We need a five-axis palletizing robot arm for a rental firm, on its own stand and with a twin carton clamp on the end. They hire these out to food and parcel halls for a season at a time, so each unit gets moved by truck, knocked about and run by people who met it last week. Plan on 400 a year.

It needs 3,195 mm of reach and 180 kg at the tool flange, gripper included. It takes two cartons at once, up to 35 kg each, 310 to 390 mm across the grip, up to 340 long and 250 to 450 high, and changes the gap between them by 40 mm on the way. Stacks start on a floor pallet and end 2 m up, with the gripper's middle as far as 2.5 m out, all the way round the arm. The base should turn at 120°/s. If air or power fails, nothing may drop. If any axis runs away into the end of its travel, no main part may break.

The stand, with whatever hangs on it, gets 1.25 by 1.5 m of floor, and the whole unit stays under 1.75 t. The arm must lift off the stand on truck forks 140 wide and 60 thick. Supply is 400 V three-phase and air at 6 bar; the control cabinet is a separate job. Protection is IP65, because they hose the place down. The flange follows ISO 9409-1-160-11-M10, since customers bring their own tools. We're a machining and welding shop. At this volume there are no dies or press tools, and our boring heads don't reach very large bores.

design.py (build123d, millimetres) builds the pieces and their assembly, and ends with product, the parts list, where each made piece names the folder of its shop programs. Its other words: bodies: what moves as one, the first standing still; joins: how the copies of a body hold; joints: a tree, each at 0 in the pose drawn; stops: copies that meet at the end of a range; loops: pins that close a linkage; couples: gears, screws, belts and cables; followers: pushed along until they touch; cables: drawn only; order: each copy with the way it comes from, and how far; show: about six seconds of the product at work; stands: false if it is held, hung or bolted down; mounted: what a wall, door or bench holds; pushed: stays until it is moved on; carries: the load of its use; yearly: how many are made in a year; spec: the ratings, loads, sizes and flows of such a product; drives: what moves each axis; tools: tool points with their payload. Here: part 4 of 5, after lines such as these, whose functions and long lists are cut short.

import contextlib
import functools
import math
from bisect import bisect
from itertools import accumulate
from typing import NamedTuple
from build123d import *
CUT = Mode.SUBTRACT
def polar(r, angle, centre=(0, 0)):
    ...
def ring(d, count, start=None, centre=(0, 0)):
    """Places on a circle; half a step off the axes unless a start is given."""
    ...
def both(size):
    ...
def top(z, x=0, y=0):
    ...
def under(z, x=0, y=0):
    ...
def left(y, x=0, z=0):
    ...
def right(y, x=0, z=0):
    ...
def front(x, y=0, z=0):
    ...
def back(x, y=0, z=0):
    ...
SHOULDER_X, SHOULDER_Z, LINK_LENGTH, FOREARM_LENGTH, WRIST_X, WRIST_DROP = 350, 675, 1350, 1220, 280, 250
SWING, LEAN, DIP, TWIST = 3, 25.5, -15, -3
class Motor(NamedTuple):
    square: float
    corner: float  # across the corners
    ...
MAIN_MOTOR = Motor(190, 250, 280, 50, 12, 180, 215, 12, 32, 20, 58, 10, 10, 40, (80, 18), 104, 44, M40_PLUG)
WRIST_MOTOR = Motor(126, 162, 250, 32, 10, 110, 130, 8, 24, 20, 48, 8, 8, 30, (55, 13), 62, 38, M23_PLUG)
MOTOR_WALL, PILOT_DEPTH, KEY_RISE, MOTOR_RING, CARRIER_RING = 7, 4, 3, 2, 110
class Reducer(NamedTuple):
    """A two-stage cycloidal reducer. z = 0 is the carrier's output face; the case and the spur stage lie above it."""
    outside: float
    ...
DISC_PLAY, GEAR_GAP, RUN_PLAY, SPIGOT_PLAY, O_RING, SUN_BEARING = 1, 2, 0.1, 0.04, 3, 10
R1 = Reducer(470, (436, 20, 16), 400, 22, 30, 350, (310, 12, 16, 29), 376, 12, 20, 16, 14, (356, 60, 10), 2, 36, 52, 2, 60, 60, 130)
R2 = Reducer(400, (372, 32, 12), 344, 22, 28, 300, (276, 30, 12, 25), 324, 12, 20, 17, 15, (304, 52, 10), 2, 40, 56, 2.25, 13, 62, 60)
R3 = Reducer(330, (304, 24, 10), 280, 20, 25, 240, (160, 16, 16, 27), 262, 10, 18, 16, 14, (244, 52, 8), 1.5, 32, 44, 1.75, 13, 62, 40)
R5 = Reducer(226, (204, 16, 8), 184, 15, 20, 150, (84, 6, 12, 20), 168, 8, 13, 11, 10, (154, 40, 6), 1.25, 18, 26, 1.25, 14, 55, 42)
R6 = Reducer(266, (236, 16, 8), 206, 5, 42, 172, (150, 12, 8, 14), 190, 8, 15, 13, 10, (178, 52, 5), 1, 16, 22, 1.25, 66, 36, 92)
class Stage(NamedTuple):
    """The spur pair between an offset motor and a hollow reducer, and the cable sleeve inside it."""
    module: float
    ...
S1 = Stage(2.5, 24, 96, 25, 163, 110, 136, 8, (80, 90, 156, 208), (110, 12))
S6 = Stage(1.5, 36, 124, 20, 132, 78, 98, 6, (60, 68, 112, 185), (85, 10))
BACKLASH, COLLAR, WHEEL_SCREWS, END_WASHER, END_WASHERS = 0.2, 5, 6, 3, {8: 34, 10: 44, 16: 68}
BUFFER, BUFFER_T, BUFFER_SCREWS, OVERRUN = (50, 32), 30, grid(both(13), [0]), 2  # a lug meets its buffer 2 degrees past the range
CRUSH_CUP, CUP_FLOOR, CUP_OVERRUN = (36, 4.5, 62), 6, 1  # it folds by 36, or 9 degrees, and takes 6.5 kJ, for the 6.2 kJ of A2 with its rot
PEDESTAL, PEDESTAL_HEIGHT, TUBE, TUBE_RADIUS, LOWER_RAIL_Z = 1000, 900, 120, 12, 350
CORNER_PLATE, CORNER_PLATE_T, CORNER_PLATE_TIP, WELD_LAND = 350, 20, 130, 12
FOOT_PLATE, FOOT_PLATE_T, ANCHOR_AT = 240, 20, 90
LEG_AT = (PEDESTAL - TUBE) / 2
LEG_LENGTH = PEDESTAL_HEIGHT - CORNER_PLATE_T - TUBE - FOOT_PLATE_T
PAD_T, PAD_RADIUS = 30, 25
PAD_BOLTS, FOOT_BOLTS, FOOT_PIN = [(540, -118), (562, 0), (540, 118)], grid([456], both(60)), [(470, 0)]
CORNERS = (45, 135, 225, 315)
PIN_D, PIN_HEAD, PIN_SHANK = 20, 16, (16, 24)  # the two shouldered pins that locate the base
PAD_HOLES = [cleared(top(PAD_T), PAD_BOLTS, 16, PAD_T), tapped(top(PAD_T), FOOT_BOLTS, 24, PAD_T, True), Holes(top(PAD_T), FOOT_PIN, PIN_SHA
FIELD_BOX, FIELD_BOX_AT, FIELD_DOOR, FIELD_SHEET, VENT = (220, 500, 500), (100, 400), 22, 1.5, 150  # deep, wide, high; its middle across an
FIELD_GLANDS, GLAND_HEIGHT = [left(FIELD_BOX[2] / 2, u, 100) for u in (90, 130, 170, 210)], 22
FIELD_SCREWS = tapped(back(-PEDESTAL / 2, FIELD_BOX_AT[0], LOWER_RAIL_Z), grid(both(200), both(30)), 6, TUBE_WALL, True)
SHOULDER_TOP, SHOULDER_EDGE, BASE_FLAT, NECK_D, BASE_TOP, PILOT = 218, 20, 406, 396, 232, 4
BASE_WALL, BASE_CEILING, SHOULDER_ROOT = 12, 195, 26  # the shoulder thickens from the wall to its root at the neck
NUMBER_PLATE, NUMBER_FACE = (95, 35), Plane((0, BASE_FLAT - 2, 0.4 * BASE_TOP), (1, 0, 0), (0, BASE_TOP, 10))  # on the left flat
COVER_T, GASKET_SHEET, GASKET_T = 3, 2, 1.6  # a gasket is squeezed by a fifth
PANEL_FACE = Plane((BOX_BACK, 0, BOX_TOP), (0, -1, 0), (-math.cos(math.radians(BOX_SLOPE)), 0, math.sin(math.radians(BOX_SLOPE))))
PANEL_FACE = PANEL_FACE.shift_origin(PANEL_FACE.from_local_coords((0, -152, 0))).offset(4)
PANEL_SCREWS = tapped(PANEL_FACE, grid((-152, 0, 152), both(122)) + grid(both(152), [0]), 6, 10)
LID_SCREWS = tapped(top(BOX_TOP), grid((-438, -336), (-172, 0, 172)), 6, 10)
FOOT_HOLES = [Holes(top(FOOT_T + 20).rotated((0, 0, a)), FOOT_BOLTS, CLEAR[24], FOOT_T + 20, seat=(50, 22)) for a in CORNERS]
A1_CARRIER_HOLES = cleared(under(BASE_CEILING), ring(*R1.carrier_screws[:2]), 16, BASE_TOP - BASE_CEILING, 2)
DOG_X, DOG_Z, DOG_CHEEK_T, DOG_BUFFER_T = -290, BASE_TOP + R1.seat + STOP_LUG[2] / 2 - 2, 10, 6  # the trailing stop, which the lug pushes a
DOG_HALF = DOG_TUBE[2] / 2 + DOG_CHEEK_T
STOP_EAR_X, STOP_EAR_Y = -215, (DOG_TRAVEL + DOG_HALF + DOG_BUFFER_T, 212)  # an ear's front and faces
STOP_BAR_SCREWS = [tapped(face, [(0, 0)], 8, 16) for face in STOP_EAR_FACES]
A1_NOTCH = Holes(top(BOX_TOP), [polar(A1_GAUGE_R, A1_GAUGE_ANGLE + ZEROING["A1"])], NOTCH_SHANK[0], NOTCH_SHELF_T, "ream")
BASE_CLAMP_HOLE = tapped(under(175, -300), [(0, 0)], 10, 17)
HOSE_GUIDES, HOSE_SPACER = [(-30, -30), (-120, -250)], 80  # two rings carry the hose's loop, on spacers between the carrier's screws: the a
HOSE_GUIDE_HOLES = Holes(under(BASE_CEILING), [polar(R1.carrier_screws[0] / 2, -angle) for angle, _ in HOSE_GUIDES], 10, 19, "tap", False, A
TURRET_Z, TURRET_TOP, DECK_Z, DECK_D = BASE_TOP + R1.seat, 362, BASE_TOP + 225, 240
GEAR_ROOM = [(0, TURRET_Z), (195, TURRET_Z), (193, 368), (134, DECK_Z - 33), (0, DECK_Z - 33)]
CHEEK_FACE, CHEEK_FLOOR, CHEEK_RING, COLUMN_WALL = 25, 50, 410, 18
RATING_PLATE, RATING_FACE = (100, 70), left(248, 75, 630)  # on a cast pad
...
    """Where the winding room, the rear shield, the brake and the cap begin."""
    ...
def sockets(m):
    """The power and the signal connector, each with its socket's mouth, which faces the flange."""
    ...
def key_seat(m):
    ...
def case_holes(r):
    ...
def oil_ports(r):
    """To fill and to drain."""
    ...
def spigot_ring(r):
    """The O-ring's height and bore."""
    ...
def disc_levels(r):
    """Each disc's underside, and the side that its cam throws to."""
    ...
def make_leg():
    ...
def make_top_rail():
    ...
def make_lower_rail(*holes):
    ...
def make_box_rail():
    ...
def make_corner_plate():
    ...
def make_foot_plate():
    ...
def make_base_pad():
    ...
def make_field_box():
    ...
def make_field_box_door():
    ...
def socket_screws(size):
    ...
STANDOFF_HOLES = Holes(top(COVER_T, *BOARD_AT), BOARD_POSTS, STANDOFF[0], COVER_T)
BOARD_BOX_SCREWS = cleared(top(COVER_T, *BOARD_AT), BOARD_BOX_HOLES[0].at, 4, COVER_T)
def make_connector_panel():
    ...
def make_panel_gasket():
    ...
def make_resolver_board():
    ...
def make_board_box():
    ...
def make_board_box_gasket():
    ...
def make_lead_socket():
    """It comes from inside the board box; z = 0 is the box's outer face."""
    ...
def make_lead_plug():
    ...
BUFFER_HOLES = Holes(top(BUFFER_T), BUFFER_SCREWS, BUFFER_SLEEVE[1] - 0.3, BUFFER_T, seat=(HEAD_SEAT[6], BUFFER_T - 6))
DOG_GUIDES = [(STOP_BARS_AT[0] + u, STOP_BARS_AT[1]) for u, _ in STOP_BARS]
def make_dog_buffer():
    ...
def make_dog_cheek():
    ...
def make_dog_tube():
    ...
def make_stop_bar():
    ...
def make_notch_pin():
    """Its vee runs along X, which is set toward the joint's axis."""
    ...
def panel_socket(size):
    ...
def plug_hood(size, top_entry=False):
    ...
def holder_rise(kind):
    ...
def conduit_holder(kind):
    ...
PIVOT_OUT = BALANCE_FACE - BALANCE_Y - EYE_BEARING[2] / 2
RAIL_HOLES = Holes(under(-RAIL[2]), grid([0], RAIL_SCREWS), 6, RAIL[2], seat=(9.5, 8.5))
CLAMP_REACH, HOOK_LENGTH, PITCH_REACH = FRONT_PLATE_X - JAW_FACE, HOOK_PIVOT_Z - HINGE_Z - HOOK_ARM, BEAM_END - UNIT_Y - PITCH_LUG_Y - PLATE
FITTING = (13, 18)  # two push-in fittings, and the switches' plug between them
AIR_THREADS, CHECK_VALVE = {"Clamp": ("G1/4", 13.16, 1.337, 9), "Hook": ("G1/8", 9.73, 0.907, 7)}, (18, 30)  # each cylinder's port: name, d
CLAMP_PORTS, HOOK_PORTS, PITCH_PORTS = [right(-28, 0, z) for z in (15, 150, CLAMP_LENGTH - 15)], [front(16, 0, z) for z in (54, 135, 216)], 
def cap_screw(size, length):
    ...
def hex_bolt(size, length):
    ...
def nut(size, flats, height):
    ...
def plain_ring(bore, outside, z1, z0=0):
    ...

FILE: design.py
def make_locating_pin():
    """Its shank is p6, pressed into H7 down to the shoulder."""
    head, shank, length = PIN_D / 2 - 0.01, PIN_SHANK[0] / 2 + 0.012, PIN_SHANK[1]
    return revolved([(0, -length), (shank - 1, -length), (shank, 2 - length), (shank, 0), (head, 0), (head, PIN_HEAD - 4), (head - 1.5, PIN_HEAD), (0, PIN_HEAD)])


def relieve(face, d, height):
    """Four flats, which leave a pin's head two lands to bear on, across X."""
    for side in both(d):
        prism(face, [(0.35 * side, 0), (0.1 * side, 0.6 * d), (side, 0.6 * d), (side, -0.6 * d), (0.1 * side, -0.6 * d)], height, mode=CUT)


def make_diamond_pin():
    with BuildPart() as pin:
        add(make_locating_pin())
        relieve(top(2), PIN_D, PIN_HEAD)
    return pin.part


def straight_diamond_pin(d, length, head):
    """Its round shank is pressed in with X pointing at the pilot, so that the head at z = 0 only keeps the joint from turning."""
    land, shank = d / 2 - 0.015, d / 2 + 0.012
    with BuildPart() as pin:
        turned([(0, 0), (land - 1, 0), (land, 1), (land, head), (shank, head), (shank, length - 1), (shank - 1, length), (0, length)])
        relieve(top(0), d, head)
    return pin.part


# ---------------------------------------------------------------- Frames
FLOOR = Rot(0, 0, -90)
BASE = FLOOR * Pos(0, 0, PEDESTAL_HEIGHT + PAD_T)
COLUMN = BASE * Rot(0, 0, SWING)
ARM = COLUMN * Pos(SHOULDER_X, 0, SHOULDER_Z) * Rot(0, LEAN, 0)
FORE = ARM * Pos(0, 0, LINK_LENGTH) * Rot(0, DIP - LEAN, 0)
WRIST = FORE * Pos(FOREARM_LENGTH, 0, 0) * Rot(0, -DIP, 0)
TOOL = WRIST * Pos(WRIST_X, 0, -WRIST_DROP) * Rot(0, 0, TWIST)
FLIP, SQUEEZED = Rot(180, 0, 0), Pos(0, 0, (GASKET_T - GASKET_SHEET) / 2)


def point(frame, x=0, y=0, z=0):
    return list((frame * Pos(x, y, z)).position)


def toward(frame, x=0, y=0, z=0):
    return list((Vector(point(frame, x, y, z)) - frame.position).normalized())


TAIL_PIN, ARM_PIN = Vector(point(COLUMN, BALANCE_PIVOT[0], BALANCE_Y, BALANCE_PIVOT[1])), Vector(point(ARM, CRANK_PIN[0], BALANCE_Y, CRANK_PIN[1]))
BALANCE_LENGTH = (ARM_PIN - TAIL_PIN).length
BALANCE = Plane(TAIL_PIN, Vector(toward(COLUMN, y=1)).cross(ARM_PIN - TAIL_PIN), ARM_PIN - TAIL_PIN).location
PANEL_PLACE = BASE * PANEL_FACE.offset(GASKET_T).location
BOARD_PLACE = PANEL_PLACE * Pos(*BOARD_AT, COVER_T - STANDOFF[1]) * FLIP
BOARD_BOX_PLACE = PANEL_PLACE * Pos(*BOARD_AT, -GASKET_T) * FLIP
BULKHEAD_PLACE = WRIST * BULKHEAD_SCREWS.face.location
FIELD_PLACE = FLOOR * back(-PEDESTAL / 2, FIELD_BOX_AT[0], LOWER_RAIL_Z).location
UP, DOWN, LEFTWARD, RIGHTWARD = [0, 0, 1], [0, 0, -1], toward(COLUMN, y=1), toward(COLUMN, y=-1)


class Drive(NamedTuple):
    """One axis: its reducer's carrier and case, each with its body and place, and its motor."""
    name: str
    reducer: Reducer
    motor: Motor
    carrier: tuple
    case: tuple
    mount: tuple
    stage: Stage = None

    @property
    def flange_z(self):
        return (self.carrier[1].inverse() * self.mount[1]).position.Z


A1 = Drive("A1", R1, MAIN_MOTOR, ("base", BASE * Pos(0, 0, BASE_TOP)), ("column", COLUMN * Pos(0, 0, BASE_TOP)), ("column", COLUMN * A1_MOTOR_HOLES.face.location), S1)
A2 = Drive("A2", R2, MAIN_MOTOR, ("column", COLUMN * right(CHEEK_FACE, SHOULDER_X, SHOULDER_Z).location), ("link arm", ARM * right(CHEEK_FACE).location), ("column", COLUMN * A2_MOTOR_HOLES.face.location * Rot(0, 0, 90)))

A3 = Drive("A3", R3, MAIN_MOTOR, ("link arm", ARM * left(ELBOW_FACE, 0, LINK_LENGTH).location), ("forearm", FORE * left(ELBOW_FACE).location), ("forearm", FORE * A3_MOTOR_HOLES.face.location * Rot(0, 0, -90)))
A5 = Drive("A5", R5, WRIST_MOTOR, ("wrist", WRIST * right(EAR_FACE).location), ("forearm", FORE * right(EAR_FACE, FOREARM_LENGTH).location), ("wrist", WRIST * A5_MOTOR_FACE.location * Rot(0, 0, 180)))
A6 = Drive("A6", R6, WRIST_MOTOR, ("flange", TOOL * Pos(0, 0, FLANGE_T)), ("wrist", WRIST * Pos(WRIST_X, 0, A6_FACE)), ("wrist", WRIST * A6_MOTOR_HOLES.face.location * Rot(0, 0, 90)), S6)
DRIVES = [A1, A2, A3, A5, A6]
MOTOR_NAMES = {MAIN_MOTOR: "Main motor", WRIST_MOTOR: "Wrist motor"}

# ---------------------------------------------------------------- Assembly: every copy's place and body, in the order of fitting
# Cap screws are 12.9 and bolts 10.9. They and the counterbalance's studs get thread locker, which is not listed as a join
places, bodies, joins, benches = {}, {"base": []}, [], [[]]


def copy_of(piece, part_of, place):
    places.setdefault(piece, []).append(place)
    bodies.setdefault(part_of, []).append(f"{piece}-{len(places[piece])}")
    return bodies[part_of][-1]


def step(names, way, travel):
    benches[-1].append({"put": names, "from": way, "travel": travel} if benches[-1] else {"put": names})
    return names


def fit(piece, part_of, *at, way=None, travel=150):
    """Fits copies of a piece; they come along their own +z unless a way is given."""
    return step([copy_of(piece, part_of, place) for place in at], way or toward(at[0], z=1), travel)


def screws(part_of, frame, holes, size, length, lift=0, kind="Screw", travel=None):
    return fit(f"{kind} M{size}x{length}", part_of, *(frame * place for place in mouths(holes, lift)), travel=travel or length + 5)


def join(how, firsts, second):
    joins.extend([first, second, how] for first in firsts)
    return firsts


@contextlib.contextmanager
def bench(name, way, travel):
    """What is fitted inside is built aside, and then goes on as one."""
    benches.append([])
    yield
    steps = benches.pop()
    benches[-1].append({"group": name, "steps": steps})
    step(["@" + name], way, travel)


def fit_reducer(drive, screw_length, spared=()):
    name, r, stage = drive.name, drive.reducer, drive.stage
    (inner, carrier), (outer, case) = drive.carrier, drive.case
    with bench(f"{name} reducer", toward(case, z=-1), 260):
        parts = [("case", outer, case), ("pin ring", outer, carrier), ("lip seal", outer, case * Pos(0, 0, r.gap)), ("O-ring", outer, case * Pos(0, 0, spigot_ring(r)[0])), ("carrier", inner, carrier)]
        parts += [("main bearing", outer, case * Pos(0, 0, z)) for z in (r.gap + r.seal, r.discs_to)]
        parts += [("crankshaft", f"{name} crank {k}", carrier * Pos(*at)) for k, at in enumerate(ring(r.crank_circle, 3, 0), 1)]
        parts += [("cycloid disc", f"{name} disc {k}", carrier * Pos(side * r.throw, 0, z) * Rot(0, 0, 90 - 90 * side)) for k, (z, side) in enumerate(disc_levels(r), 1)]
        if stage:
            parts += [("sun", f"{name} sun", carrier)] + [("sun bearing", inner, carrier * Pos(0, 0, z)) for z in (r.gap + r.seal + 2, r.discs_to + 2)]
        step([copy_of(f"{name} reducer {part}", on, place) for part, on, place in parts], UP, 0)
        if stage:
            place = carrier * Pos(0, 0, stage.wheel_at) * Rot(0, 0, 180 / stage.wheel)
            fit(f"{name} wheel", f"{name} sun", place)
            screws(f"{name} sun", place, wheel_holes(stage), stage.screw, 25)
    screws(outer, case, case_holes(r)._replace(at=[at for at in case_holes(r).at if at not in spared]), r.case_screws[2], screw_length)
    for port in oil_ports(r):
        fit("Oil plug M10", outer, case * port.face.location, travel=15)
    if stage:
        fit(f"{name} sleeve O-ring", inner, carrier * Pos(0, 0, 0.4 * O_RING), way=DOWN)
        fit(f"{name} sleeve", inner, carrier, way=DOWN, travel=260)
    else:
        fit("Carrier O-ring", inner, carrier * Pos(0, 0, 0.4 * O_RING), way=toward(carrier, z=-1))


def fit_motor(drive):
    name, m, r, stage = drive.name, drive.motor, drive.reducer, drive.stage
    (on, mount), carrier, kind, turning = drive.mount, drive.carrier[1], MOTOR_NAMES[drive.motor], f"{drive.name} rotor"
    if stage:
        shaft = mount * Rot(0, 0, (carrier.inverse() * drive.case[1]).orientation.Z * stage.wheel / stage.pinion)
    else:
        shaft = carrier * Pos(0, 0, drive.flange_z) * (FLIP if drive.flange_z < 0 else Pos())
    with bench(f"{name} motor", toward(mount, z=1), 420):
        parts = [(part, on, mount) for part in ("housing", "stator", "shield", "brake", "resolver stator", "cap")] + [(part, turning, shaft) for part in ("rotor", "brake disc", "resolver rotor")]
        parts += [("bearing", on, mount * Pos(0, 0, z)) for z in (8, motor_levels(m)[1] + 1)] + [("shaft seal", on, mount * Pos(0, 0, -PILOT_DEPTH))]
        step([copy_of(f"{kind} {part}", part_of, place) for part, part_of, place in parts], UP, 0)
        fit(f"{kind} O-ring", on, mount * Pos(0, 0, 0.4 * MOTOR_RING), way=toward(mount, z=-1))
        fit(f"{kind} key", turning, shaft * key_seat(m).location)
        if stage:
            end = shaft * Pos(0, 0, -m.tip - 1)
            fit(f"{name} pinion", turning, end, way=DOWN)
            fit(f"Large washer M{m.end_screw}", turning, end * FLIP)
            fit(f"Screw M{m.end_screw}x25", turning, end * FLIP * Pos(0, 0, END_WASHER))
        else:
            fit(f"{name} reducer sun", turning, carrier, way=toward(mount, z=-1))
            fit(f"Screw M{m.end_screw}x{110 if m is MAIN_MOTOR else 100}", turning, carrier * (top(r.gears_to) if drive.flange_z < 0 else under(r.length + GEAR_GAP)).location)
        for piece, (_, face) in zip((f"{kind} plug", "Resolver plug"), sockets(m)):
            fit(piece, on, mount * face.location, travel=20)
    fit(f"Screw M{m.screw}x{30 if m.screw > 8 else 25}", on, *(mount * Pos(*at, m.flange) for at in ring(m.circle, 4)), travel=m.length)


def fit_buffers(part_of, frame, seats):
    """Each is squeezed between lug and abutment; its screws, which clamp through steel sleeves, only keep it there."""
    for place in (frame * h.face.location for h in seats):
        buffer, = fit("Stop buffer", part_of, place, travel=40)
        join("press", fit("Buffer sleeve", part_of, *(place * Pos(*at) for at in BUFFER_SCREWS), travel=40), buffer)
        screws(part_of, place, BUFFER_HOLES, 6, 16, travel=45)


def fit_notch(link, part_of, frame, hole):
    (u, v), = hole.at
    join("press", fit("Notch pin", part_of, frame * mouths(hole)[0] * Rot(0, 0, math.degrees(math.atan2(v, u))), travel=20), f"{link}-1")


def fit_holder(kind, part_of, place, piece="holder"):
    """Gives the body and the frame of the ring's middle; the conduit runs along its X."""
    fit(f"{kind} {piece}", part_of, place, travel=20)
    return part_of, place * Pos(0, 0, holder_rise(kind))


def fit_cover(piece, part_of, frame, holes):
    with bench(f"{piece} {len(places.get(piece, [])) + 1}", toward(frame * holes.face.location, z=1), 100):
        fit(piece, part_of, frame * holes.face.location)
        fit("Conduit fitting", part_of, frame * holes.face.offset(COVER_T).location)
        fit("Fitting nut", part_of, frame * holes.face.location * FLIP)
    screws(part_of, frame, holes, 6, 12, COVER_T)


# Pedestal: fillet welds all round; the four corner plates are then milled to one plane and drilled in one jig, and the frame is painted.
SIDES = [FLOOR * Rot(0, 0, angle) for angle in (0, 90, 180, 270)]
feet = fit("Foot plate", "base", *(side * Pos(LEG_AT, LEG_AT) for side in SIDES))
legs = fit("Leg", "base", *(side * Pos(LEG_AT, LEG_AT, FOOT_PLATE_T) for side in SIDES))
lower_rails = [fit("Box rail" if k == 2 else "Lower rail", "base", side * Pos(LEG_AT, 0, LOWER_RAIL_Z) * Rot(0, 0, 180), travel=500)[0] for k, side in enumerate(SIDES)]
top_rails = [fit("Top rail", "base", side * Pos(LEG_AT, 0, FOOT_PLATE_T + LEG_LENGTH + TUBE / 2))[0] for side in SIDES]
corner_plates = fit("Corner plate", "base", *(side * Pos(0, 0, PEDESTAL_HEIGHT - CORNER_PLATE_T) for side in SIDES))
for k, leg in enumerate(legs):
    join("weld", [feet[k], lower_rails[k], lower_rails[k - 3], top_rails[k], top_rails[k - 3]], leg)
    join("weld", [top_rails[k], top_rails[k - 3]], corner_plates[k])
    join("weld", [top_rails[k]], top_rails[k - 3])
step([copy_of("Field box", "base", FIELD_PLACE)], toward(FLOOR, x=-1), 300)
screws("base", FLOOR, FIELD_SCREWS, 6, 8, FIELD_SHEET)
fit("Field box door", "base", FIELD_PLACE)

# Base and its connector box. The pads are pinned and bolted to the base first, and so find their places on the pedestal.
PADS = [BASE * Rot(0, 0, angle) * Pos(0, 0, -PAD_T) for angle in CORNERS]
with bench("base", UP, 100):
    fit("Base", "base", BASE)
    for pad, holes, pin in zip(PADS, FOOT_HOLES, ("Locating pin", None, "Diamond pin", None)):
        if pin:
            with bench(f"pad with {pin.lower()}", DOWN, 100):
                name, = fit("Base pad", "base", pad)
                join("press", fit(pin, "base", pad * Pos(*FOOT_PIN[0], PAD_T), travel=50), name)
        else:
            fit("Base pad", "base", pad, way=DOWN)
        fit("Washer M24", "base", *(BASE * place for place in mouths(holes)))
        screws("base", BASE, holes, 24, 65, 4, "Bolt")
    BASE_HOLDER = fit_holder("Hose", "base", BASE * BASE_CLAMP_HOLE.face.location)
for pad in PADS:
    fit("Washer M16", "base", *(pad * place for place in mouths(PAD_HOLES[0])))
    screws("base", pad, PAD_HOLES[0], 16, 50, 3, "Bolt")
DOG_PLACE = BASE * right(0, DOG_X, DOG_Z).location
with bench("stop dog", UP, 150):
    tube, = fit("Dog tube", "stop dog", DOG_PLACE)
    dog_cheeks = [join("weld", fit("Dog cheek", "stop dog", DOG_PLACE * Pos(0, 0, z), way=toward(DOG_PLACE, z=z)), tube)[0] for z in (DOG_HALF - DOG_CHEEK_T, -DOG_HALF)]
dog_buffers = [copy_of("Dog buffer", "base", DOG_PLACE * Pos(0, 0, z)) for z in (STOP_EAR_Y[0] - DOG_BUFFER_T, -STOP_EAR_Y[0])]
for buffer, side in zip(dog_buffers, (1, -1)):
    benches[-1].append({"put": [buffer], "path": [list(Vector(toward(BASE, y=side)) * 80), list(Vector(UP) * 150)]})
stop_bars = fit("Stop bar", "base", *(DOG_PLACE * Pos(*at) for at in DOG_GUIDES), travel=440)
for bar in stop_bars:
    join("press", dog_buffers, bar)
for holes in STOP_BAR_SCREWS:
    fit("Large washer M8", "base", BASE * mouths(holes)[0])
    screws("base", BASE, holes, 8, 16, END_WASHER)
fit_notch("Base", "base", BASE, A1_NOTCH)
fit("Panel gasket", "base", BASE * PANEL_FACE.location * SQUEEZED)
with bench("connector panel", toward(PANEL_PLACE, z=1), 150):
    fit("Connector panel", "base", PANEL_PLACE)
    join("press", fit("Standoff", "base", *(PANEL_PLACE * place * FLIP for place in mouths(STANDOFF_HOLES)), way=toward(PANEL_PLACE, z=1)), "Connector panel-1")
    fit("Resolver board", "base", BOARD_PLACE)
    fit("Screw M3x8", "base", *(BOARD_PLACE * Pos(*at, BOARD_T) for at in BOARD_POSTS))
    fit("Board box gasket", "base", BOARD_BOX_PLACE * Pos(0, 0, -GASKET_T) * SQUEEZED)
    with bench("board box", toward(BOARD_BOX_PLACE, z=1), 150):
        fit("Board box", "base", BOARD_BOX_PLACE)
        lead_sockets = [BOARD_BOX_PLACE * place for place in mouths(BOARD_BOX_HOLES[1])]
        leads = {"Lead": lead_sockets[:-1], "Supply": lead_sockets[-1:]}
        for kind, at in leads.items():
            fit(f"{kind} socket", "base", *at, way=toward(BOARD_BOX_PLACE, z=-1))
        fit("Socket nut", "base", *lead_sockets)
    screws("base", PANEL_PLACE, BOARD_BOX_SCREWS, 4, 12)
    for kind, at in leads.items():
        fit(f"{kind} plug", "base", *(place * Pos(0, 0, LEAD_SOCKET[1]) for place in at))
    for kind, size in PANEL_SOCKETS:
        fit(f"{kind} connector", "base", PANEL_PLACE * socket_screws(size).face.location)
        screws("base", PANEL_PLACE, socket_screws(size), 4, 12, 5)
        fit("Nut M4", "base", *(PANEL_PLACE * place * FLIP for place in mouths(socket_screws(size), -COVER_T)))
        fit(f"{kind} connector hood", "base", PANEL_PLACE * socket_screws(size).face.location)
    fit("Screw M8x20", "base", PANEL_PLACE * Pos(*EARTH_STUD) * FLIP)
    fit("Nut M8", "base", PANEL_PLACE * Pos(*EARTH_STUD, COVER_T))
    fit("Coupling", "base", *(PANEL_PLACE * Pos(*at, COVER_T) for at in PANEL_PORTS))
    fit("Coupling nut", "base", *(PANEL_PLACE * Pos(*at) * FLIP for at in PANEL_PORTS))
screws("base", BASE, PANEL_SCREWS, 6, 12, GASKET_T + COVER_T)
fit("Lid gasket", "base", BASE * LID_SCREWS.face.location * SQUEEZED)
fit("Box lid", "base", BASE * LID_SCREWS.face.offset(GASKET_T).location)
screws("base", BASE, LID_SCREWS, 6, 12, GASKET_T + COVER_T)

# Column and A1.
with bench("column", UP, 200):
    fit("Column", "column", COLUMN)
    join("press", fit("A1 sleeve seal", "column", COLUMN * under(GEAR_ROOM[-1][1] + S1.seal[1]).location, way=DOWN, travel=400), "Column-1")
    fit_reducer(A1, 55)
    for holes in A2_CUP_HOLES:
        fit("Crush cup", "column", COLUMN * holes.face.location, travel=40)
        screws("column", COLUMN, holes, 8, 20, CUP_FLOOR, travel=85)
screws("base", BASE, A1_CARRIER_HOLES, 16, 60)
fit("Hose spacer", "base", *(BASE * place for place in mouths(HOSE_GUIDE_HOLES)), travel=20)
GUIDE_RINGS = [fit_holder("Hose", "base", BASE * place * Rot(0, 0, -heading), "guide") for place, (_, heading) in zip(mouths(HOSE_GUIDE_HOLES, HOSE_SPACER), HOSE_GUIDES)]
join("press", fit("Deck grommet", "column", COLUMN * Pos(0, 0, DECK_Z - 15), travel=40), "Column-1")
join("press", fit("Column grommet", "column", COLUMN * Plane(HARNESS_EXIT[:3], z_dir=HARNESS_EXIT[3:6]).offset(-15).location), "Column-1")
fit_motor(A1)

# Link arm and A2.
with bench("link arm", RIGHTWARD, 400):
    fit("Link arm", "link arm", ARM)
    join("press", fit("Core plug", "link arm", ARM * left(ELBOW_FACE - CORE_PLUG_SHOULDER[1], 0, LINK_LENGTH).location), "Link arm-1")
    fit_reducer(A2, 50)
    join("press", fit("Diamond pin 12x24", "column", COLUMN * mouths(A2_DOWEL_HOLES, -A2_DOWEL[1] / 2)[0] * Rot(0, 0, 90), way=LEFTWARD, travel=20), "A2 reducer carrier-1")
    fit_buffers("link arm", ARM, A3_BUFFER_HOLES)
    for hole in (A2_NOTCH, A3_NOTCH):
        fit_notch("Link arm", "link arm", ARM, hole)
screws("column", COLUMN, A2_CARRIER_HOLES, 12, 45, travel=300)
fit_motor(A2)

# Forearm and A3.
with bench("forearm", LEFTWARD, 300):
    fit("Forearm", "forearm", FORE)
    fit_reducer(A3, 45)
    fit_reducer(A5, 35)
    fit_buffers("forearm", FORE, A5_BUFFER_HOLES)
    fit_notch("Forearm", "forearm", FORE, A5_NOTCH)
screws("link arm", ARM, A3_CARRIER_HOLES, 16, 60)
fit_motor(A3)

# Wrist, A5 and A6.
with bench("wrist", LEFTWARD, 400):
    fit("Wrist body", "wrist", WRIST)
    join("press", fit("A6 sleeve seal", "wrist", WRIST * under(DRUM_TOP, WRIST_X).location, way=UP), "Wrist body-1")
    fit_reducer(A6, 60, GAUGE_HOLDER_SCREWS.at)
    fit("Tool flange", "flange", TOOL, way=DOWN)
    screws("flange", TOOL, FLANGE_SCREWS, 8, 20)
    fit_notch("Tool flange", "flange", TOOL, A6_NOTCH)
    fit("Gauge holder", "wrist", A6.case[1], way=DOWN)
    screws(*A6.case, GAUGE_HOLDER_SCREWS, 8, 80)
    fit_motor(A6)
    fit("Bulkhead plate", "wrist", BULKHEAD_PLACE)
    screws("wrist", WRIST, BULKHEAD_SCREWS, 8, 16, BULKHEAD_T)
    fit("Coupling", "wrist", *(BULKHEAD_PLACE * Pos(*at, BULKHEAD_T) for at in BULKHEAD_PORTS))
    fit("Coupling nut", "wrist", *(BULKHEAD_PLACE * Pos(*at) * FLIP for at in BULKHEAD_PORTS))
for holes, size, length, washer in ((A5_CARRIER_HOLES, 12, 40, 2.5), (A5_OUTER_HOLES, 8, 45, 1.6)):
    fit(f"Washer M{size}", "wrist", *(WRIST * place for place in mouths(holes)))
    screws("wrist", WRIST, holes, size, length, washer)
fit_motor(A5)

# Counterbalance: pinned on without pressure, then charged to 115 bar with the link arm upright; stretched out it has 175 bar, 210 in a fast move, and gives 7.7 kNm.
# The tie rods are drawn up to 40 kN each, 57% of their proof load; at 210 bar the oil lifts the head with 79 kN, half of the four together.
PIVOTS = [("column", COLUMN * right(BALANCE_FACE, *BALANCE_PIVOT).location), ("link arm", ARM * right(BALANCE_FACE, *CRANK_PIN).location)]
for on, pivot in PIVOTS:
    fit("Pivot pin", on, pivot)
foot = BALANCE * Pos(0, 0, EYE_REACH + EYE_GAP)
barrel = foot * Pos(0, 0, CYLINDER_FOOT[1] - TUBE_SEAT)
head = barrel * Pos(0, 0, BARREL_LENGTH - HEAD_SOCKET)
rod = BALANCE * Pos(0, 0, BALANCE_LENGTH - EYE_REACH - ROD_LENGTH)
OUTWARD, INWARD = toward(BALANCE, z=1), toward(BALANCE, z=-1)
with bench("counterbalance", RIGHTWARD, 400):
    fit("Balance head", "balance cylinder", head)
    join("press", fit("Rod gland", "balance cylinder", head * Pos(0, 0, GLAND[1]), way=INWARD), "Balance head-1")
    join("press", fit("Rod wiper", "balance cylinder", head * Pos(0, 0, MANIFOLD[2] - WIPER[1])), "Balance head-1")
    with bench("piston and rod", INWARD, 500):
        fit("Balance rod", "balance rod", rod)
        fit("Balance piston", "balance rod", rod * Pos(0, 0, -PISTON_T), way=INWARD)
        fit("Piston seal", "balance rod", rod * Pos(0, 0, -PISTON_T / 2), way=INWARD)
        benches[-1].append({"put": [copy_of("Guide band", "balance rod", rod * Pos(0, 0, z - PISTON_T)) for z in GUIDE_BANDS], "in_place": "wound"})
    with bench("barrel", INWARD, 400):
        fit("Balance barrel", "balance cylinder", barrel)
        fit("Barrel O-ring", "balance cylinder", head * Pos(0, 0, HEAD_SOCKET / 2))
    fit("Balance foot", "balance cylinder", foot, way=INWARD)
    fit("Breather", "balance cylinder", foot * BREATHER_PORT.face.location, travel=20)
    fit("Tie rod", "balance cylinder", *(foot * Pos(*at, TIE_ROD) for at in TIE_RODS), travel=400)
    fit("Nut M12", "balance cylinder", *(head * Pos(*at, MANIFOLD[2]) for at in TIE_RODS))
    for place, side in zip(mouths(MANIFOLD_PORTS), both(1)):
        benches[-1].append({"put": [copy_of("Accumulator", "balance cylinder", head * place)], "path": [list(Vector(INWARD) * 20), list(Vector(toward(head, x=side)) * 200)]})
    fit("Pressure gauge", "balance cylinder", head * MANIFOLD_GAUGE.face.location)
    for port in MANIFOLD_PLUGS:
        fit("Oil plug M10", "balance cylinder", head * port.face.location)
    fit("Locknut M24", "balance cylinder", BALANCE * Pos(0, 0, EYE_REACH), way=INWARD)
    for (on, pivot), moving, z, way in zip(PIVOTS, ("balance cylinder", "balance rod"), (0, BALANCE_LENGTH), (1, -1)):
        eye, = fit("Balance eye", moving, BALANCE * Plane((0, 0, z), (0, 0, way), (0, -1, 0)).location, way=toward(BALANCE, z=-way))
        rings = [copy_of(f"Pivot bearing {which} ring", part_of, pivot * Pos(0, 0, PIVOT_OUT)) for which, part_of in (("outer", moving), ("inner", on))]
        join("press", step(rings, RIGHTWARD, 100)[:1], eye)
for on, pivot in PIVOTS:
    fit("Large washer M16", on, pivot * Pos(0, 0, PIVOT_OUT + EYE_BEARING[2]))
    fit("Screw M16x180", on, pivot * Pos(0, 0, PIVOT_OUT + EYE_BEARING[2] + PIVOT_WASHER), travel=160)

# Covers, plates, fillers, zeroing cartridges and conduit holders.
fit_cover("Shoulder cover", "link arm", ARM, LINK_PORT_SCREWS[0])
fit_cover("Elbow cover", "link arm", ARM, LINK_PORT_SCREWS[1])
join("press", fit("Blanking plug", "link arm", ARM * left(SIGHT_FACE, 0, SIGHT_HOLE[0]).location, travel=20), "Link arm-1")
join("glue", fit("Rating plate", "column", COLUMN * RATING_FACE.location, travel=20), "Column-1")
join("glue", fit("Number plate", "base", BASE * NUMBER_FACE.location, travel=20), "Base-1")
for holes in FOREARM_PORT_SCREWS:
    fit_cover("Forearm cover", "forearm", FORE, holes)
for piece, rows in (("Oil plug M22", [("column", COLUMN, A1_FILLER), ("wrist", WRIST, A6_FILLER)]),
                    ("Level plug", [("link arm", ARM, A2_FILLER), ("forearm", FORE, A3_FILLER), ("forearm", FORE, A5_FILLER)]),
                    ("Gauge cartridge", [("column", COLUMN, A1_GAUGE), ("column", COLUMN, A2_GAUGE), ("forearm", FORE, A3_GAUGE), ("wrist", WRIST, A5_GAUGE), (*A6.case, A6_GAUGE)])):
    for on, frame, holes in rows:
        fit(piece, on, frame * mouths(holes)[0], travel=30)
TAIL_PLACE = COLUMN * TAIL_BRACKET_SCREWS.face.location

with bench("tail bracket", RIGHTWARD, 20):
    fit("Tail bracket", "column", TAIL_PLACE)
    fit("Tail post", "column", TAIL_PLACE * Pos(*TAIL_POST_AT, TAIL_BRACKET_T))
    fit("Bolt M10x30", "column", TAIL_PLACE * Pos(*TAIL_POST_AT) * FLIP)
screws("column", COLUMN, TAIL_BRACKET_SCREWS, 10, 25, TAIL_BRACKET_T)
HOLDERS = [fit_holder("Conduit", on, place) for on, place in [
    ("column", COLUMN * COLUMN_CLAMP_HOLE.face.location * Rot(0, 0, 145)), ("column", TAIL_PLACE * Pos(*TAIL_POST_AT, TAIL_BRACKET_T + TAIL_POST[1]) * Rot(0, 0, -10)),
    *(("link arm", ARM * h.face.location * Rot(0, 0, 90)) for h in LINK_CLAMP_HOLES), *(("forearm", FORE * h.face.location) for h in FOREARM_CLAMP_HOLES)]]
ELBOW_HOLDER = fit_holder("Branch", "forearm", FORE * FOREARM_TOP_CLAMP.face.location * Rot(0, 0, 90))
WRIST_HOLDER = fit_holder("Harness", "wrist", WRIST * WRIST_CLAMP_HOLE.face.location * Rot(0, 0, 90))

# Gripper.
UNITS = {"left": ("left unit", TOOL * Pos(0, UNIT_Y)), "right": ("flange", TOOL * Pos(0, -UNIT_Y))}
AHEAD, ASTERN, ACROSS = toward(TOOL, x=1), toward(TOOL, x=-1), toward(TOOL, y=1)
PITCH_PLACE = TOOL * right(BEAM_END, PITCH_X, BEAM_Z).location
HINGE, HOOK_CYLINDER, CLAMP_CYLINDER = Pos(HINGE_X, 0, HINGE_Z), under(HOOK_PIVOT_Z, HINGE_X + HOOK_ARM).location, back(FRONT_PLATE_X, 0, ROD_Z).location


def valve_place(barrel, port):
    """On the cap-end port, with its pilot port toward the rod end."""
    return barrel * Plane(port.offset(FITTING[1]).origin, (0, 0, 1), port.z_dir).location


def fit_moving_jaw(side, unit):
    moving, hook = f"{side} jaw", f"{side} hook"
    plate, = fit("Moving jaw", moving, unit)
    fit("Linear bush", moving, *(unit * front(JAW_FACE, *at).location for at in GUIDES))
    screws(moving, unit, MOVING_JAW_HOLES[1], 5, 20, BUSH[3])
    fit("Jaw rib", moving, *(unit * Pos(0, y) for y in both(JAW_RIB_Y)), way=AHEAD)
    for turn in (0, 180):
        place = unit * Pos(BUSH_PLATE_X, 0, ROD_Z) * Rot(turn, 0, 0)
        with bench(f"{moving} bush plate {turn}", AHEAD, 100):
            fit("Bush plate", moving, place)
            fit("Linear bush", moving, place * BUSH_PLATE_HOLES[1].face.location)
            screws(moving, place, BUSH_PLATE_HOLES[1], 5, 20, BUSH[3])
        screws(moving, place, BUSH_PLATE_HOLES[0], 6, 25)
    bracket, = fit("Cylinder bracket", moving, unit, way=AHEAD)
    with bench(hook, AHEAD, 200):
        bar, = fit("Hook bar", hook, unit * HINGE)
        fit("Hook comb", hook, unit * HINGE, way=DOWN)
        screws(hook, unit * HINGE, HOOK_BAR_HOLES[0], 8, 20, HOOK_T)
        lever, = fit("Hook lever", hook, unit * HINGE)
        screws(hook, unit * HINGE, HOOK_BAR_HOLES[1], 5, 40, HOOK_T)
        for way, holes in zip((1, -1), HOOK_BAR_HOLES[2:]):
            end = unit * HINGE * holes.face.location
            join("press", fit("Hinge pin", hook, end * Pos(0, 0, 1 - holes.depth)), bar)
            with bench(f"{hook} bearing {way}", toward(unit, y=way), 100):
                block, = fit("Hinge block", moving, unit * Pos(0, way * HINGE_Y))
                join("press", fit("Hinge bush", moving, end * Pos(0, 0, 1)), block)
    screws(moving, unit, MOVING_JAW_HOLES[0], 6, 16)
    join("glue", fit("Moving jaw pad", moving, unit * Pos(MOVING_JAW_X, 0) * Rot(0, 0, 180), way=ASTERN), plate)
    step([copy_of("Hook cylinder", f"{hook} cylinder", unit * HOOK_CYLINDER), copy_of("Hook piston", f"{hook} piston", unit * HOOK_CYLINDER)], AHEAD, 150)
    fit("Hook check valve", f"{hook} cylinder", valve_place(unit * HOOK_CYLINDER, HOOK_PORTS[0]), travel=20)
    for on, eye, z in ((moving, bracket, 0), (hook, lever, HOOK_LENGTH)):
        join("press", fit("Clevis pin", on, unit * HOOK_CYLINDER * left(-CLEVIS_PIN[1] / 2, 0, z).location, travel=30), eye)


join("press", fit("Diamond pin 10x20", "flange", TOOL * Pos(*TOOL_DOWEL[0], -TOOL_PIN_HEAD), way=DOWN), "Tool flange-1")
with bench("gripper", DOWN, 200):
    fit("Adapter plate", "flange", TOOL)
    with bench("spacer", UP, 100):
        tube, = fit("Spacer tube", "flange", TOOL * Pos(0, 0, -SPACER_HEIGHT / 2))
        join("weld", fit("Spacer head", "flange", TOOL) + fit("Spacer foot", "flange", TOOL * Pos(0, 0, -SPACER_HEIGHT), way=DOWN), tube)
    screws("flange", TOOL * Pos(0, 0, -SPACER_HEIGHT), SPACER_FOOT_HOLES, 10, 30, travel=200)
    for beam, x in zip(("Front beam", "Rear beam"), BEAMS_X):
        with bench(beam, DOWN, 100):
            fit(beam, "flange", TOOL * Pos(x, 0, BEAM_Z))
            fit("Slot bar M6", "flange", TOOL * Pos(x, 0, BEAM_TOP - SLOT[1]), way=ACROSS, travel=800)
            fit("Slot bar M5", "flange", TOOL * under(BEAM_BOTTOM + SLOT[1], x).location, way=ACROSS, travel=800)
            rail = TOOL * Pos(x, 0, BEAM_BOTTOM)
            _, *carriages = step([copy_of("Guide rail", "flange", rail)] + [copy_of("Carriage", on, unit * Pos(x, y, BEAM_BOTTOM)) for on, unit in UNITS.values() for y in CARRIAGES_Y], DOWN, 100)
            screws("flange", rail, RAIL_HOLES._replace(at=RAIL_HOLES.at[4:6]), 5, 20)
            for pair, at, side in ((carriages[:2], RAIL_HOLES.at[:4], 1), (carriages[2:], RAIL_HOLES.at[6:], -1)):  # each pair is pushed to the middle for the screws under it
                screws("flange", rail, RAIL_HOLES._replace(at=at), 5, 20)
                benches[-1][-1]["aside"] = {carriage: list(Vector(ACROSS) * (-215 * side)) for carriage in pair}
    screws("flange", TOOL, ADAPTER_HOLES[0], 6, 25)
    fit("Valve terminal", "flange", TOOL * ADAPTER_HOLES[2].face.location)
    screws("flange", TOOL, ADAPTER_HOLES[2], 6, 20, 8)
    fit("Slot nut M6", "flange", *(TOOL * place * Rot(0, 0, 90) for place in mouths(LOOP_BRACKET_HOLES[0], -PLATE_T - SLOT[1])), way=ACROSS, travel=800)
    fit("Loop bracket", "flange", TOOL, way=ASTERN)
    screws("flange", TOOL, LOOP_BRACKET_HOLES[0], 6, 25)
    cap = TOOL * left(REAR_BEAM_END, BEAMS_X[1], BEAM_Z).location
    fit("Beam cap", "flange", cap)
    fit("Screw M8x20", "flange", *(cap * Pos(*at, COVER_T) for at in BEAM_CORES))
    for on, unit in UNITS.values():
        fit("Top plate", on, unit, way=DOWN)
        screws(on, unit, TOP_PLATE_HOLES[0], 5, 20)
    LOOP_HOLDERS = [fit_holder("Branch", "flange", TOOL * mouths(LOOP_BRACKET_HOLES[1])[0] * Rot(0, 0, 180)), fit_holder("Branch", "left unit", UNITS["left"][1] * LOOP_CLAMP_HOLE.face.location * Rot(0, 0, -90))]
    fit("Pitch lug", "left unit", UNITS["left"][1] * Pos(PITCH_X, PITCH_LUG_Y), way=ACROSS, travel=400)
    screws(*UNITS["left"], TOP_PLATE_HOLES[1], 8, 30)
    step([copy_of("Pitch cylinder", "flange", PITCH_PLACE), copy_of("Pitch piston", "left unit", PITCH_PLACE)], ACROSS, 400)
    fit("Locknut M16x1.5", "left unit", PITCH_PLACE * Pos(0, 0, PITCH_REACH + PLATE_T), travel=20)
    fit("End plate", "flange", TOOL, way=ACROSS, travel=200)
    screws("flange", TOOL, END_PLATE_HOLES[0], 8, 30)
    clamp_plate = TOOL * Pos(BEAMS_X[1], 0, BEAM_Z) * REAR_BEAM_HOLES.face.location
    fit("Clamp plate", "flange", clamp_plate, travel=20)
    screws("flange", clamp_plate, CLAMP_PLATE_HOLES, 8, 70)
    fit("Cylinder nut", "flange", TOOL * END_PLATE_HOLES[2].face.location)
    fit("Side plate", "flange", TOOL, way=toward(TOOL, y=-1))
    screws("flange", TOOL, SIDE_PLATE_HOLES[0], 8, 30)
    for side, (on, unit) in UNITS.items():
        fit("Front plate", on, unit, way=AHEAD)
        step([copy_of("Clamp cylinder", on, unit * CLAMP_CYLINDER), copy_of("Clamp piston", f"{side} jaw", unit * CLAMP_CYLINDER)], DOWN, 150)
        screws(on, unit, FRONT_PLATE_HOLES[0], 8, 30)
        fit("Clamp check valve", on, valve_place(unit * CLAMP_CYLINDER, CLAMP_PORTS[0]), travel=20)
        fit("Guide rod", on, *(unit * Pos(0, *at) for at in GUIDES), way=DOWN)
        screws(on, unit, FRONT_PLATE_HOLES[1], 10, 30, kind="Bolt")
        with bench(f"{side} jaw", ASTERN, 700):
            fit_moving_jaw(side, unit)
        fit("Locknut M16x1.5", f"{side} jaw", unit * back(MOVING_JAW_X, 0, ROD_Z).location, travel=30)
        with bench(f"{side} fixed jaw", ASTERN, 100):
            plate, = fit("Fixed jaw", on, unit)
            join("glue", fit("Fixed jaw pad", on, unit * Pos(FIXED_JAW_X, 0), way=AHEAD), plate)
            fit("Pad screw", on, *(unit * place for place in mouths(PAD_SCREWS, JAW_PAD_T - 2)), travel=15)
        screws(on, unit, FIXED_JAW_HOLES[1], 10, 35, kind="Bolt")
        screws(on, unit, FIXED_JAW_HOLES[0]._replace(at=EDGE_SCREWS[::3]), 8, 35)
        fit("Jaw block", on, unit, way=ASTERN)
        screws(on, unit, JAW_BLOCK_HOLES, 8, 50)
screws("flange", TOOL, SPACER_HEAD_HOLES[0], 10, 30, travel=1000)


# ---------------------------------------------------------------- Cables and hoses
POWER, SIGNAL, AIR, BUS, AUXILIARY, EARTH, CONDUIT = "#2a2a2c plastic", "#8d8f92 plastic", "#3f8fe0 plastic", "#a878d8 plastic", "#8fd08a plastic", "#b6c832 plastic", "black rubber"
CABLES = []


def way(on, frame, *rows):
    """Stations of a cable on one body, each a place and a heading."""
    return [(on, Vector(point(frame, *row[:3])), Vector(toward(frame, *row[3:]))) for row in rows]


def out_of(on, frame, z=0, x=0, y=0):
    return way(on, frame, (x, y, z, 0, 0, 1))


def into(on, frame, z=0, x=0, y=0):
    return way(on, frame, (x, y, z, 0, 0, -1))


def strand(stations, side, radius, angle):
    """One cable of a bundle; it keeps its place round the bundle's middle, counted from side at the first station."""
    before = stations[0][2]
    offset, out = (Vector(side) - before * before.dot(Vector(side))).normalized().rotate(Axis((0, 0, 0), before), angle) * radius, []
    for on, at, heading in stations:
        offset, before = offset - (before + heading) * (offset.dot(heading) / (1 + before.dot(heading))), heading
        out.append((on, at + offset, heading))
    return out


def cable(d, finish, *parts):
    """Bends on one body get a station at their middle, so that they stay round; spans between bodies hang free."""
    stations = [station for part in parts for station in part]
    run = stations[:1]
    for (on, a, u), (to, b, v) in zip(stations, stations[1:]):
        if on == to and u.get_angle(v) > 60:
            pull = (b - a).length / math.cos(math.radians(u.get_angle(v) / 4)) ** 2
            run.append((on, (a + b) / 2 + (u - v) * (pull / 8), ((b - a) * 1.5 - (u + v) * (pull / 4)).normalized()))
        run.append((to, b, v))
    CABLES.append({"d": d, "finish": finish, "through": [[on, list(at), list(heading)] for on, at, heading in run]})


def through(holder):
    return way(*holder, (-22, 0, 0, 1, 0, 0), (22, 0, 0, 1, 0, 0))


def at_cover(on, frame, holes, inward):
    """Straight through the fitting of a cover."""
    return way(on, frame * holes.face.offset(COVER_T).location, *((0, 0, z, 0, 0, -inward) for z in (32, 8, -14)[::inward]))


def backward(stations):
    return [(on, at, -heading) for on, at, heading in stations[::-1]]


def hose_loop():
    """Down out of the A1 sleeve, through one guide, in a level bow under the base's right rib, through the other guide, and up to the holder."""
    first, second = GUIDE_RINGS
    turn = HOSE_GUIDES[0][1] - HOSE_GUIDES[1][1]
    bow = way(*first, *((*polar(HOSE_BEND, angle - 90, (22, HOSE_BEND)), 0, *polar(1, angle), 0) for angle in (turn * k / 4 for k in range(1, 5))))
    return into("base", BASE, BASE_CEILING) + through(first) + bow + through(second) + way("base", BASE, (-150, -29, 82, -1, 0.65, 0.45)) + backward(through(BASE_HOLDER))


def up_a1(x, y):
    """From the star of the holder in the base to the star in the deck. Between the two a lead lies loose and greased in the hose, and takes A1's twist over that whole length."""
    in_hose = strand(hose_loop(), toward(BASE, x=1), math.hypot(x, y), -math.degrees(math.atan2(y, x)))
    return backward(in_hose) + way("column", COLUMN, (x, y, DECK_Z - 15, 0, 0, 1), (x, y, DECK_Z + 5, 0, 0, 1))


def from_sleeve(centre, stations, radius, angle):
    return up_a1(*polar(radius, angle, centre))[:-1] + strand(way("column", COLUMN, (*centre, DECK_Z + 5, 0, 0, 1)) + stations, toward(COLUMN, x=1), radius, angle)


def from_board(plug):
    """Lays the pigtail from the board to its socket, and gives the start of the lead that is plugged on there."""
    cable(5, SIGNAL, out_of("base", BOARD_PLACE, BOARD_T + 7, *plug), out_of("base", BOARD_BOX_PLACE, BOARD_ROOM[2] - LEAD_SOCKET[2], *plug))
    return out_of("base", BOARD_BOX_PLACE, BOARD_BOX[2] + LEAD_SOCKET[1] + LEAD_PLUG[1], *plug)


def wire_motor(drive, power_d, power, signal):
    k, (on, mount) = DRIVES.index(drive), drive.mount
    plugs = [into(on, mount * face.location, plug.length) for plug, face in sockets(drive.motor)]
    cable(power_d, POWER, into("base", MOTOR_INLETS[min(k, 3)], -18, 0, 10 * (-1) ** k), power, plugs[0])
    cable(8, SIGNAL, from_board(BOARD_PLUGS[k]), signal, plugs[1])


*MOTOR_INLETS, DATA_INLET = (PANEL_PLACE * socket_screws(size).face.location for _, size in PANEL_SOCKETS)
# All leads through A1 are robot cable or tube for 360 degrees of twist a metre. The motor harness crosses each further joint in a conduit that is clamped at both ends, and so lies still inside the links
SHOULDER_PORT, ELBOW_PORT = (at_cover("link arm", ARM, holes, inward) for holes, inward in zip(LINK_PORT_SCREWS, (1, -1)))
REAR_PORT, FRONT_PORT = (at_cover("forearm", FORE, holes, inward) for holes, inward in zip(FOREARM_PORT_SCREWS, (1, -1)))
EXIT_PLACE = COLUMN * Plane(HARNESS_EXIT[:3], z_dir=HARNESS_EXIT[3:6]).location
OVER_A2 = out_of("column", EXIT_PLACE, -15) + out_of("column", EXIT_PLACE, 20) + way("column", COLUMN, (150, -235, 455, 0.5, -0.75, -0.3)) + way("link arm", ARM, (-20, -530, -10, 0.2, -0.2, 1)) + SHOULDER_PORT[:2]
ELBOW_FORK = way("forearm", FORE, (130, -520, 20, 1, 0.3, 0.1))
OVER_A3 = ELBOW_PORT[1:] + ELBOW_FORK + REAR_PORT[:2]
OVER_A5 = FRONT_PORT[1:] + way("forearm", FORE, (1000, -290, 50, 1, 0, 0.5)) + way("wrist", WRIST, (50, -230, 25, 1, 0.35, -0.4)) + through(WRIST_HOLDER)
A3_BRANCH = ELBOW_FORK + way("forearm", FORE, (225, -300, 140, -0.2, 1, 0.5)) + through(ELBOW_HOLDER)
TO_ELBOW = OVER_A2 + SHOULDER_PORT[2:] + way("link arm", ARM, (0, -250, 215, 0, 0, 1), (0, -295, 800, 0, 0, 1), (0, -275, 1255, 0, 0, 1)) + ELBOW_PORT[:1]
TO_WRIST = TO_ELBOW + OVER_A3 + REAR_PORT[2:] + way("forearm", FORE, (475, -40, 0, 1, 0, 0), (825, -72, 0, 1, -0.05, 0)) + FRONT_PORT[:1] + OVER_A5
for kind, stations in (("Hose", backward(hose_loop()) + out_of("base", BASE, HOSE_END)), ("Harness", OVER_A2), ("Harness", OVER_A3), ("Harness", OVER_A5), ("Branch", A3_BRANCH)):
    cable(CONDUITS[kind], CONDUIT, stations)
ARM_LANE, SUPPLY_LANE, LAY = (8, -13), (-21, -2), 11.5
wire_motor(A1, 15, up_a1(-12, 20) + way("column", COLUMN, (-42, 76, 515, -0.65, 0.75, -0.05), (-132, 120, 487, -1, 0, 0)), up_a1(1, 26) + way("column", COLUMN, (-35, 88, 552, -0.7, 0.6, 0.2), (-78, 108, 562, -1, 0, 0.1)))
wire_motor(A2, 15, *(from_sleeve((13, 13), way("column", COLUMN, HARNESS_HOLE[:6]), r, angle) + way("column", COLUMN, (170, y, z, 1, 0, 0.4)) for r, angle, y, z in ((6, 0, 82, 690), (7, 180, 120, 625))))
wire_motor(A3, 15, *(from_sleeve(ARM_LANE, TO_ELBOW + ELBOW_PORT[1:], LAY, angle) + strand(A3_BRANCH, UP, r, 90) + way("forearm", FORE, (x - 5, 70, 185, 0, 1, -0.3), end)
                     for angle, r, x, end in ((0, 4, 148, (132, 118, 86, -0.15, 0, -1)), (60, -7.5, 132, (106, 140, 20, 0, 0.4, -1)))))
wire_motor(A5, 12, *(from_sleeve(ARM_LANE, TO_WRIST, LAY, angle) + way("wrist", WRIST, (x + 50, 80, z - 60, -0.35, 0.7, 0.6), (x - 30, 145, z + 15, -0.7, 0.7, 0)) for angle, x, z in ((120, 100, 100), (180, 116, 82))))
wire_motor(A6, 12, *(from_sleeve(ARM_LANE, TO_WRIST, LAY, angle) + way("wrist", WRIST, (192, y, z, 0.15, 1, 0.2)) for angle, y, z in ((240, 45, 5), (300, 70, -10))))
cable(8, SIGNAL, from_board(BOARD_INLET), out_of("base", DATA_INLET, -18))
for inlet in MOTOR_INLETS:
    cable(6, EARTH, into("base", inlet, -18, -10, -34), way("base", PANEL_PLACE, (EARTH_STUD[0], -10, -75, -0.2, -1, 0)), out_of("base", PANEL_PLACE, -8, *EARTH_STUD))
cable(6, EARTH, out_of("base", PANEL_PLACE, 20, *EARTH_STUD), way("base", BASE, (-630, 90, 60, 0, -0.3, -1)), into("base", FIELD_PLACE * FIELD_GLANDS[0].location, GLAND_HEIGHT))
cable(6, EARTH, into("base", PANEL_PLACE, -8, *EARTH_STUD), way("base", BASE, (-420, 102, 125, 1, -0.6, 0)), from_sleeve(ARM_LANE, OVER_A2[:-2], 0, 0), into("link arm", ARM * mouths(LINK_PORT_SCREWS[0])[4], COVER_T + 6))  # the other links are earthed through their motors

# The gripper's supply: air, 24 V and fieldbus, in a corrugated conduit from the column to the wrist, and then down through A6.
# It hangs free between the holders; its bows at the shoulder, elbow and wrist are the slack for those joints.
DRESS_PACK = (way("column", COLUMN, (-20, -8, 600, 0, 0, 1), (-72, 128, 772, -0.5, 0.86, 0.05)) + through(HOLDERS[0])
              + way("column", COLUMN, (-400, 205, 570, -1, -0.3, -0.3), (-560, -40, 525, 0, -1, -0.15)) + through(HOLDERS[1]) + way("column", COLUMN, (-60, -385, 440, 1, -0.15, -0.05))
              + way("link arm", ARM, (102, -424, 30, 0.1, -0.05, 1)) + through(HOLDERS[2]) + through(HOLDERS[3])
              + way("forearm", FORE, (150, -530, -50, 1, 0.1, 0.15)) + through(HOLDERS[4]) + through(HOLDERS[5]))

ROUND_SPACER = way("flange", TOOL, (75, 0, -100, 1, 0, -0.1), (165, 105, -135, 0, 1, -0.15), (-70, 345, -150, -1, 0.15, 0), (VALVES_X - 15, 240, -140, 0.05, -1, 0), (VALVES_X, 102, VALVE_Z + 4, 0, -1, 0))
cable(CONDUITS["Conduit"], CONDUIT, DRESS_PACK)
cable(CONDUITS["Branch"], CONDUIT, ROUND_SPACER)
for k, (d, finish, arch, sag) in enumerate(((8, AUXILIARY, 50, -215), (12, AIR, 35, -320), (8, BUS, 20, -190))):
    panel, bulkhead = PANEL_PLACE * Pos(*PANEL_PORTS[k], COVER_T), BULKHEAD_PLACE * Pos(*BULKHEAD_PORTS[k], BULKHEAD_T)
    cable(d, finish, out_of("base", FIELD_PLACE * FIELD_GLANDS[k + 1].location, GLAND_HEIGHT), way("base", BASE, (-690 + 18 * k, -80 - 18 * k, 110 - 25 * k, 0, -0.1, 1)), into("base", panel, 54))
    cable(d, finish, into("base", panel, -40), from_sleeve(SUPPLY_LANE, DRESS_PACK, 6.5, 120 * k), way("wrist", WRIST, (10, -225 + 15 * k, -65, 1, 0, -0.7), (300 + 25 * k, -185 + 12 * k, sag, 1, 0.4, 0)), out_of("wrist", bulkhead, -40))
    down = way("wrist", WRIST, (WRIST_X, 0, arch, 0, 0, -1), (WRIST_X, 0, DRUM_TOP, 0, 0, -1)) + way("flange", TOOL, (0, 0, -30, 0, 0, -1)) + ROUND_SPACER + way("flange", TOOL, (VALVES_X, 76, VALVE_Z + 2, 0, -1, 0))
    cable(d, finish, out_of("wrist", bulkhead, 54), out_of("wrist", bulkhead, 50 + arch), strand(down, toward(BULKHEAD_PLACE, y=-1), 6.5, 30 - 120 * k))


def plumb(valve, face, stations, on, barrel, ports, *approaches, checked=None):
    """Two air tubes and the switches' lead, from the front or the rear face of a valve to its cylinder. checked: the port with the check valve, whose pilot line comes from the other."""
    outlet = way("flange", TOOL, (VALVES_X + face * (VALVES[0] / 2 - 3), VALVE_PITCH * valve, VALVE_Z, face, 0, 0))
    for k, (port, approach) in enumerate(zip(ports, approaches)):
        cable(*((4, SIGNAL) if k == 1 else (8, AIR)), strand(outlet + stations, UP, 7 * (k - 1), 0), approach, into(on, barrel * port.location, FITTING[1] + CHECK_VALVE[1] * (k == checked)))
    if checked is not None:
        span = abs(ports[2].origin.Z - ports[0].origin.Z)
        cable(4, AIR, way(on, valve_place(barrel, ports[checked]), (CHECK_VALVE[0], 0, CHECK_VALVE[1] / 3, 1, 0, 0), (span / 2, 14, 4, 1, 0, -0.1), (span - FITTING[0] / 2, 0, -5, 1, 0, 0)))


PITCH_LOOP = through(LOOP_HOLDERS[0]) + way("flange", TOOL, (-305, 280, -165, 0, 1, 0)) + way(*UNITS["left"], (-298, 150, -215, 0, 0, -1)) + through(LOOP_HOLDERS[1])
cable(CONDUITS["Branch"], CONDUIT, PITCH_LOOP)
for (side, (on, unit)), s in zip(UNITS.items(), (1, -1)):
    down_and_along = lambda bend, x, y, z, end: way("flange", TOOL, (bend, s * 112, VALVE_Z, 0, s, 0), (x, s * 200, -215, 0.1, 0, -1)) + way(on, unit, (x + 25, s * 80, -282, 0.5, s, 0), (x + 115, s * y, z, 1, 0, 0), (end, s * y, z, 1, 0, 0))
    plumb(3 * s, -1, down_and_along(-243, -195, 152, -284, 70), f"{side} hook cylinder", unit * HOOK_CYLINDER, HOOK_PORTS,
          *(way(f"{side} jaw", unit, (205 + 9 * k, s * 165, -420, 0.2, 0, -1), (x, s * 85, HOOK_PIVOT_Z - port.origin.Z + 5, 0.8, -s, -0.3)) for k, (port, x) in enumerate(zip(HOOK_PORTS, (305, 295, 315)))), checked=0)
    if side == "left":
        feed = (-1, -1, way("flange", TOOL, (-262, -70, -128, -0.2, -1, 0.2), (-255, -165, -125, 0, -1, -0.2)) + PITCH_LOOP
                + way(on, unit, (-288, -100, -270, 0.1, -1, -0.2), (-200, -160, -315, 1, 0, 0), (190, -160, -315, 1, 0, 0)))
    else:
        feed = (-2, 1, down_and_along(-96, -100, 136, -294, 190))
    plumb(*feed, on, unit * CLAMP_CYLINDER, CLAMP_PORTS[::-1],
          *(way(on, unit, (max(x, 255), -140, -385, 0.1, 0, -1), (x, -55, z, 0, 1, 0)) for x, z in zip((FRONT_PLATE_X - port.origin.Z for port in CLAMP_PORTS[::-1]), (-450, -450, -480))), checked=2)
to_pitch = way("flange", TOOL, (-272, 90, VALVE_Z, 0, 1, 0), (-170, 240, -190, 1, 0.1, -0.3))
plumb(0, -1, to_pitch, "flange", PITCH_PLACE, PITCH_PORTS[:3], [], [], [])
plumb(2, 1, way("flange", TOOL, (-96, 112, VALVE_Z + 10, 0, 1, 0), (-60, 185, -185, 0.7, 0.2, -0.7)), "flange", PITCH_PLACE, PITCH_PORTS[3:], [])  # frees the rod lock


def copies(piece, shape):
    return [place * shape for place in places[piece]]


if __name__ == "__main__":
    assembly = Compound(children=[
        *copies("Foot plate", make_foot_plate()),  # Foot plate
        *copies("Leg", make_leg()),  # Leg
        *copies("Lower rail", make_lower_rail()),  # Lower rail
        *copies("Box rail", make_box_rail()),  # Box rail
        *copies("Top rail", make_top_rail()),  # Top rail
        *copies("Corner plate", make_corner_plate()),  # Corner plate
        *copies("Base pad", make_base_pad()),  # Base pad
        *copies("Washer M16", plain_ring(17, 30, 3)),  # Washer M16
        *copies("Bolt M16x50", hex_bolt(16, 50)),  # Bolt M16x50
        *copies("Locating pin", make_locating_pin()),  # Locating pin
        *copies("Diamond pin", make_diamond_pin()),  # Diamond pin
        *copies("Field box", make_field_box()),  # Field box
        *copies("Screw M6x8", cap_screw(6, 8)),  # Screw M6x8
        *copies("Field box door", make_field_box_door()),  # Field box door
        *copies("Base", make_base()),  # Base
        *copies("Washer M24", plain_ring(25, 44, 4)),  # Washer M24
        *copies("Bolt M24x65", hex_bolt(24, 65)),  # Bolt M24x65
        *copies("Hose holder", conduit_holder("Hose")),  # Hose holder
        *copies("Dog tube", make_dog_tube()),  # Dog tube
        *copies("Dog cheek", make_dog_cheek()),  # Dog cheek
        *copies("Dog buffer", make_dog_buffer()),  # Dog buffer
        *copies("Stop bar", make_stop_bar()),  # Stop bar
        *copies("Notch pin", make_notch_pin()),  # Notch pin
        *copies("Panel gasket", make_panel_gasket()),  # Panel gasket
        *copies("Connector panel", make_connector_panel()),  # Connector panel
        *copies("Standoff", plain_ring(3, *STANDOFF)),  # Standoff
        *copies("Resolver board", make_resolver_board()),  # Resolver board
        *copies("Screw M3x8", cap_screw(3, 8)),  # Screw M3x8
        *copies("Board box gasket", make_board_box_gasket()),  # Board box gasket
        *copies("Board box", make_board_box()),  # Board box
        *copies("Screw M4x12", cap_screw(4, 12)),  # Screw M4x12
        *copies("Lead socket", make_lead_socket()),  # Lead socket
        *copies("Socket nut", nut(LEAD_SOCKET[0], 19, 4)),  # Socket nut
        *copies("Lead plug", make_lead_plug()),  # Lead plug
        *copies("Supply socket", make_lead_socket()),  # Supply socket
        *copies("Supply plug", make_lead_plug()),  # Supply plug
        *copies("Motor connector", panel_socket(MOTOR_SOCKETS[0])),  # Motor connector
        *copies("Wrist connector", panel_socket(MOTOR_SOCKETS[-1])),  # Wrist connector
        *copies("Nut M4", nut(4, 7, 3.2)),  # Nut M4
        *copies("Motor connector hood", plug_hood(MOTOR_SOCKETS[0])),  # Motor connector hood
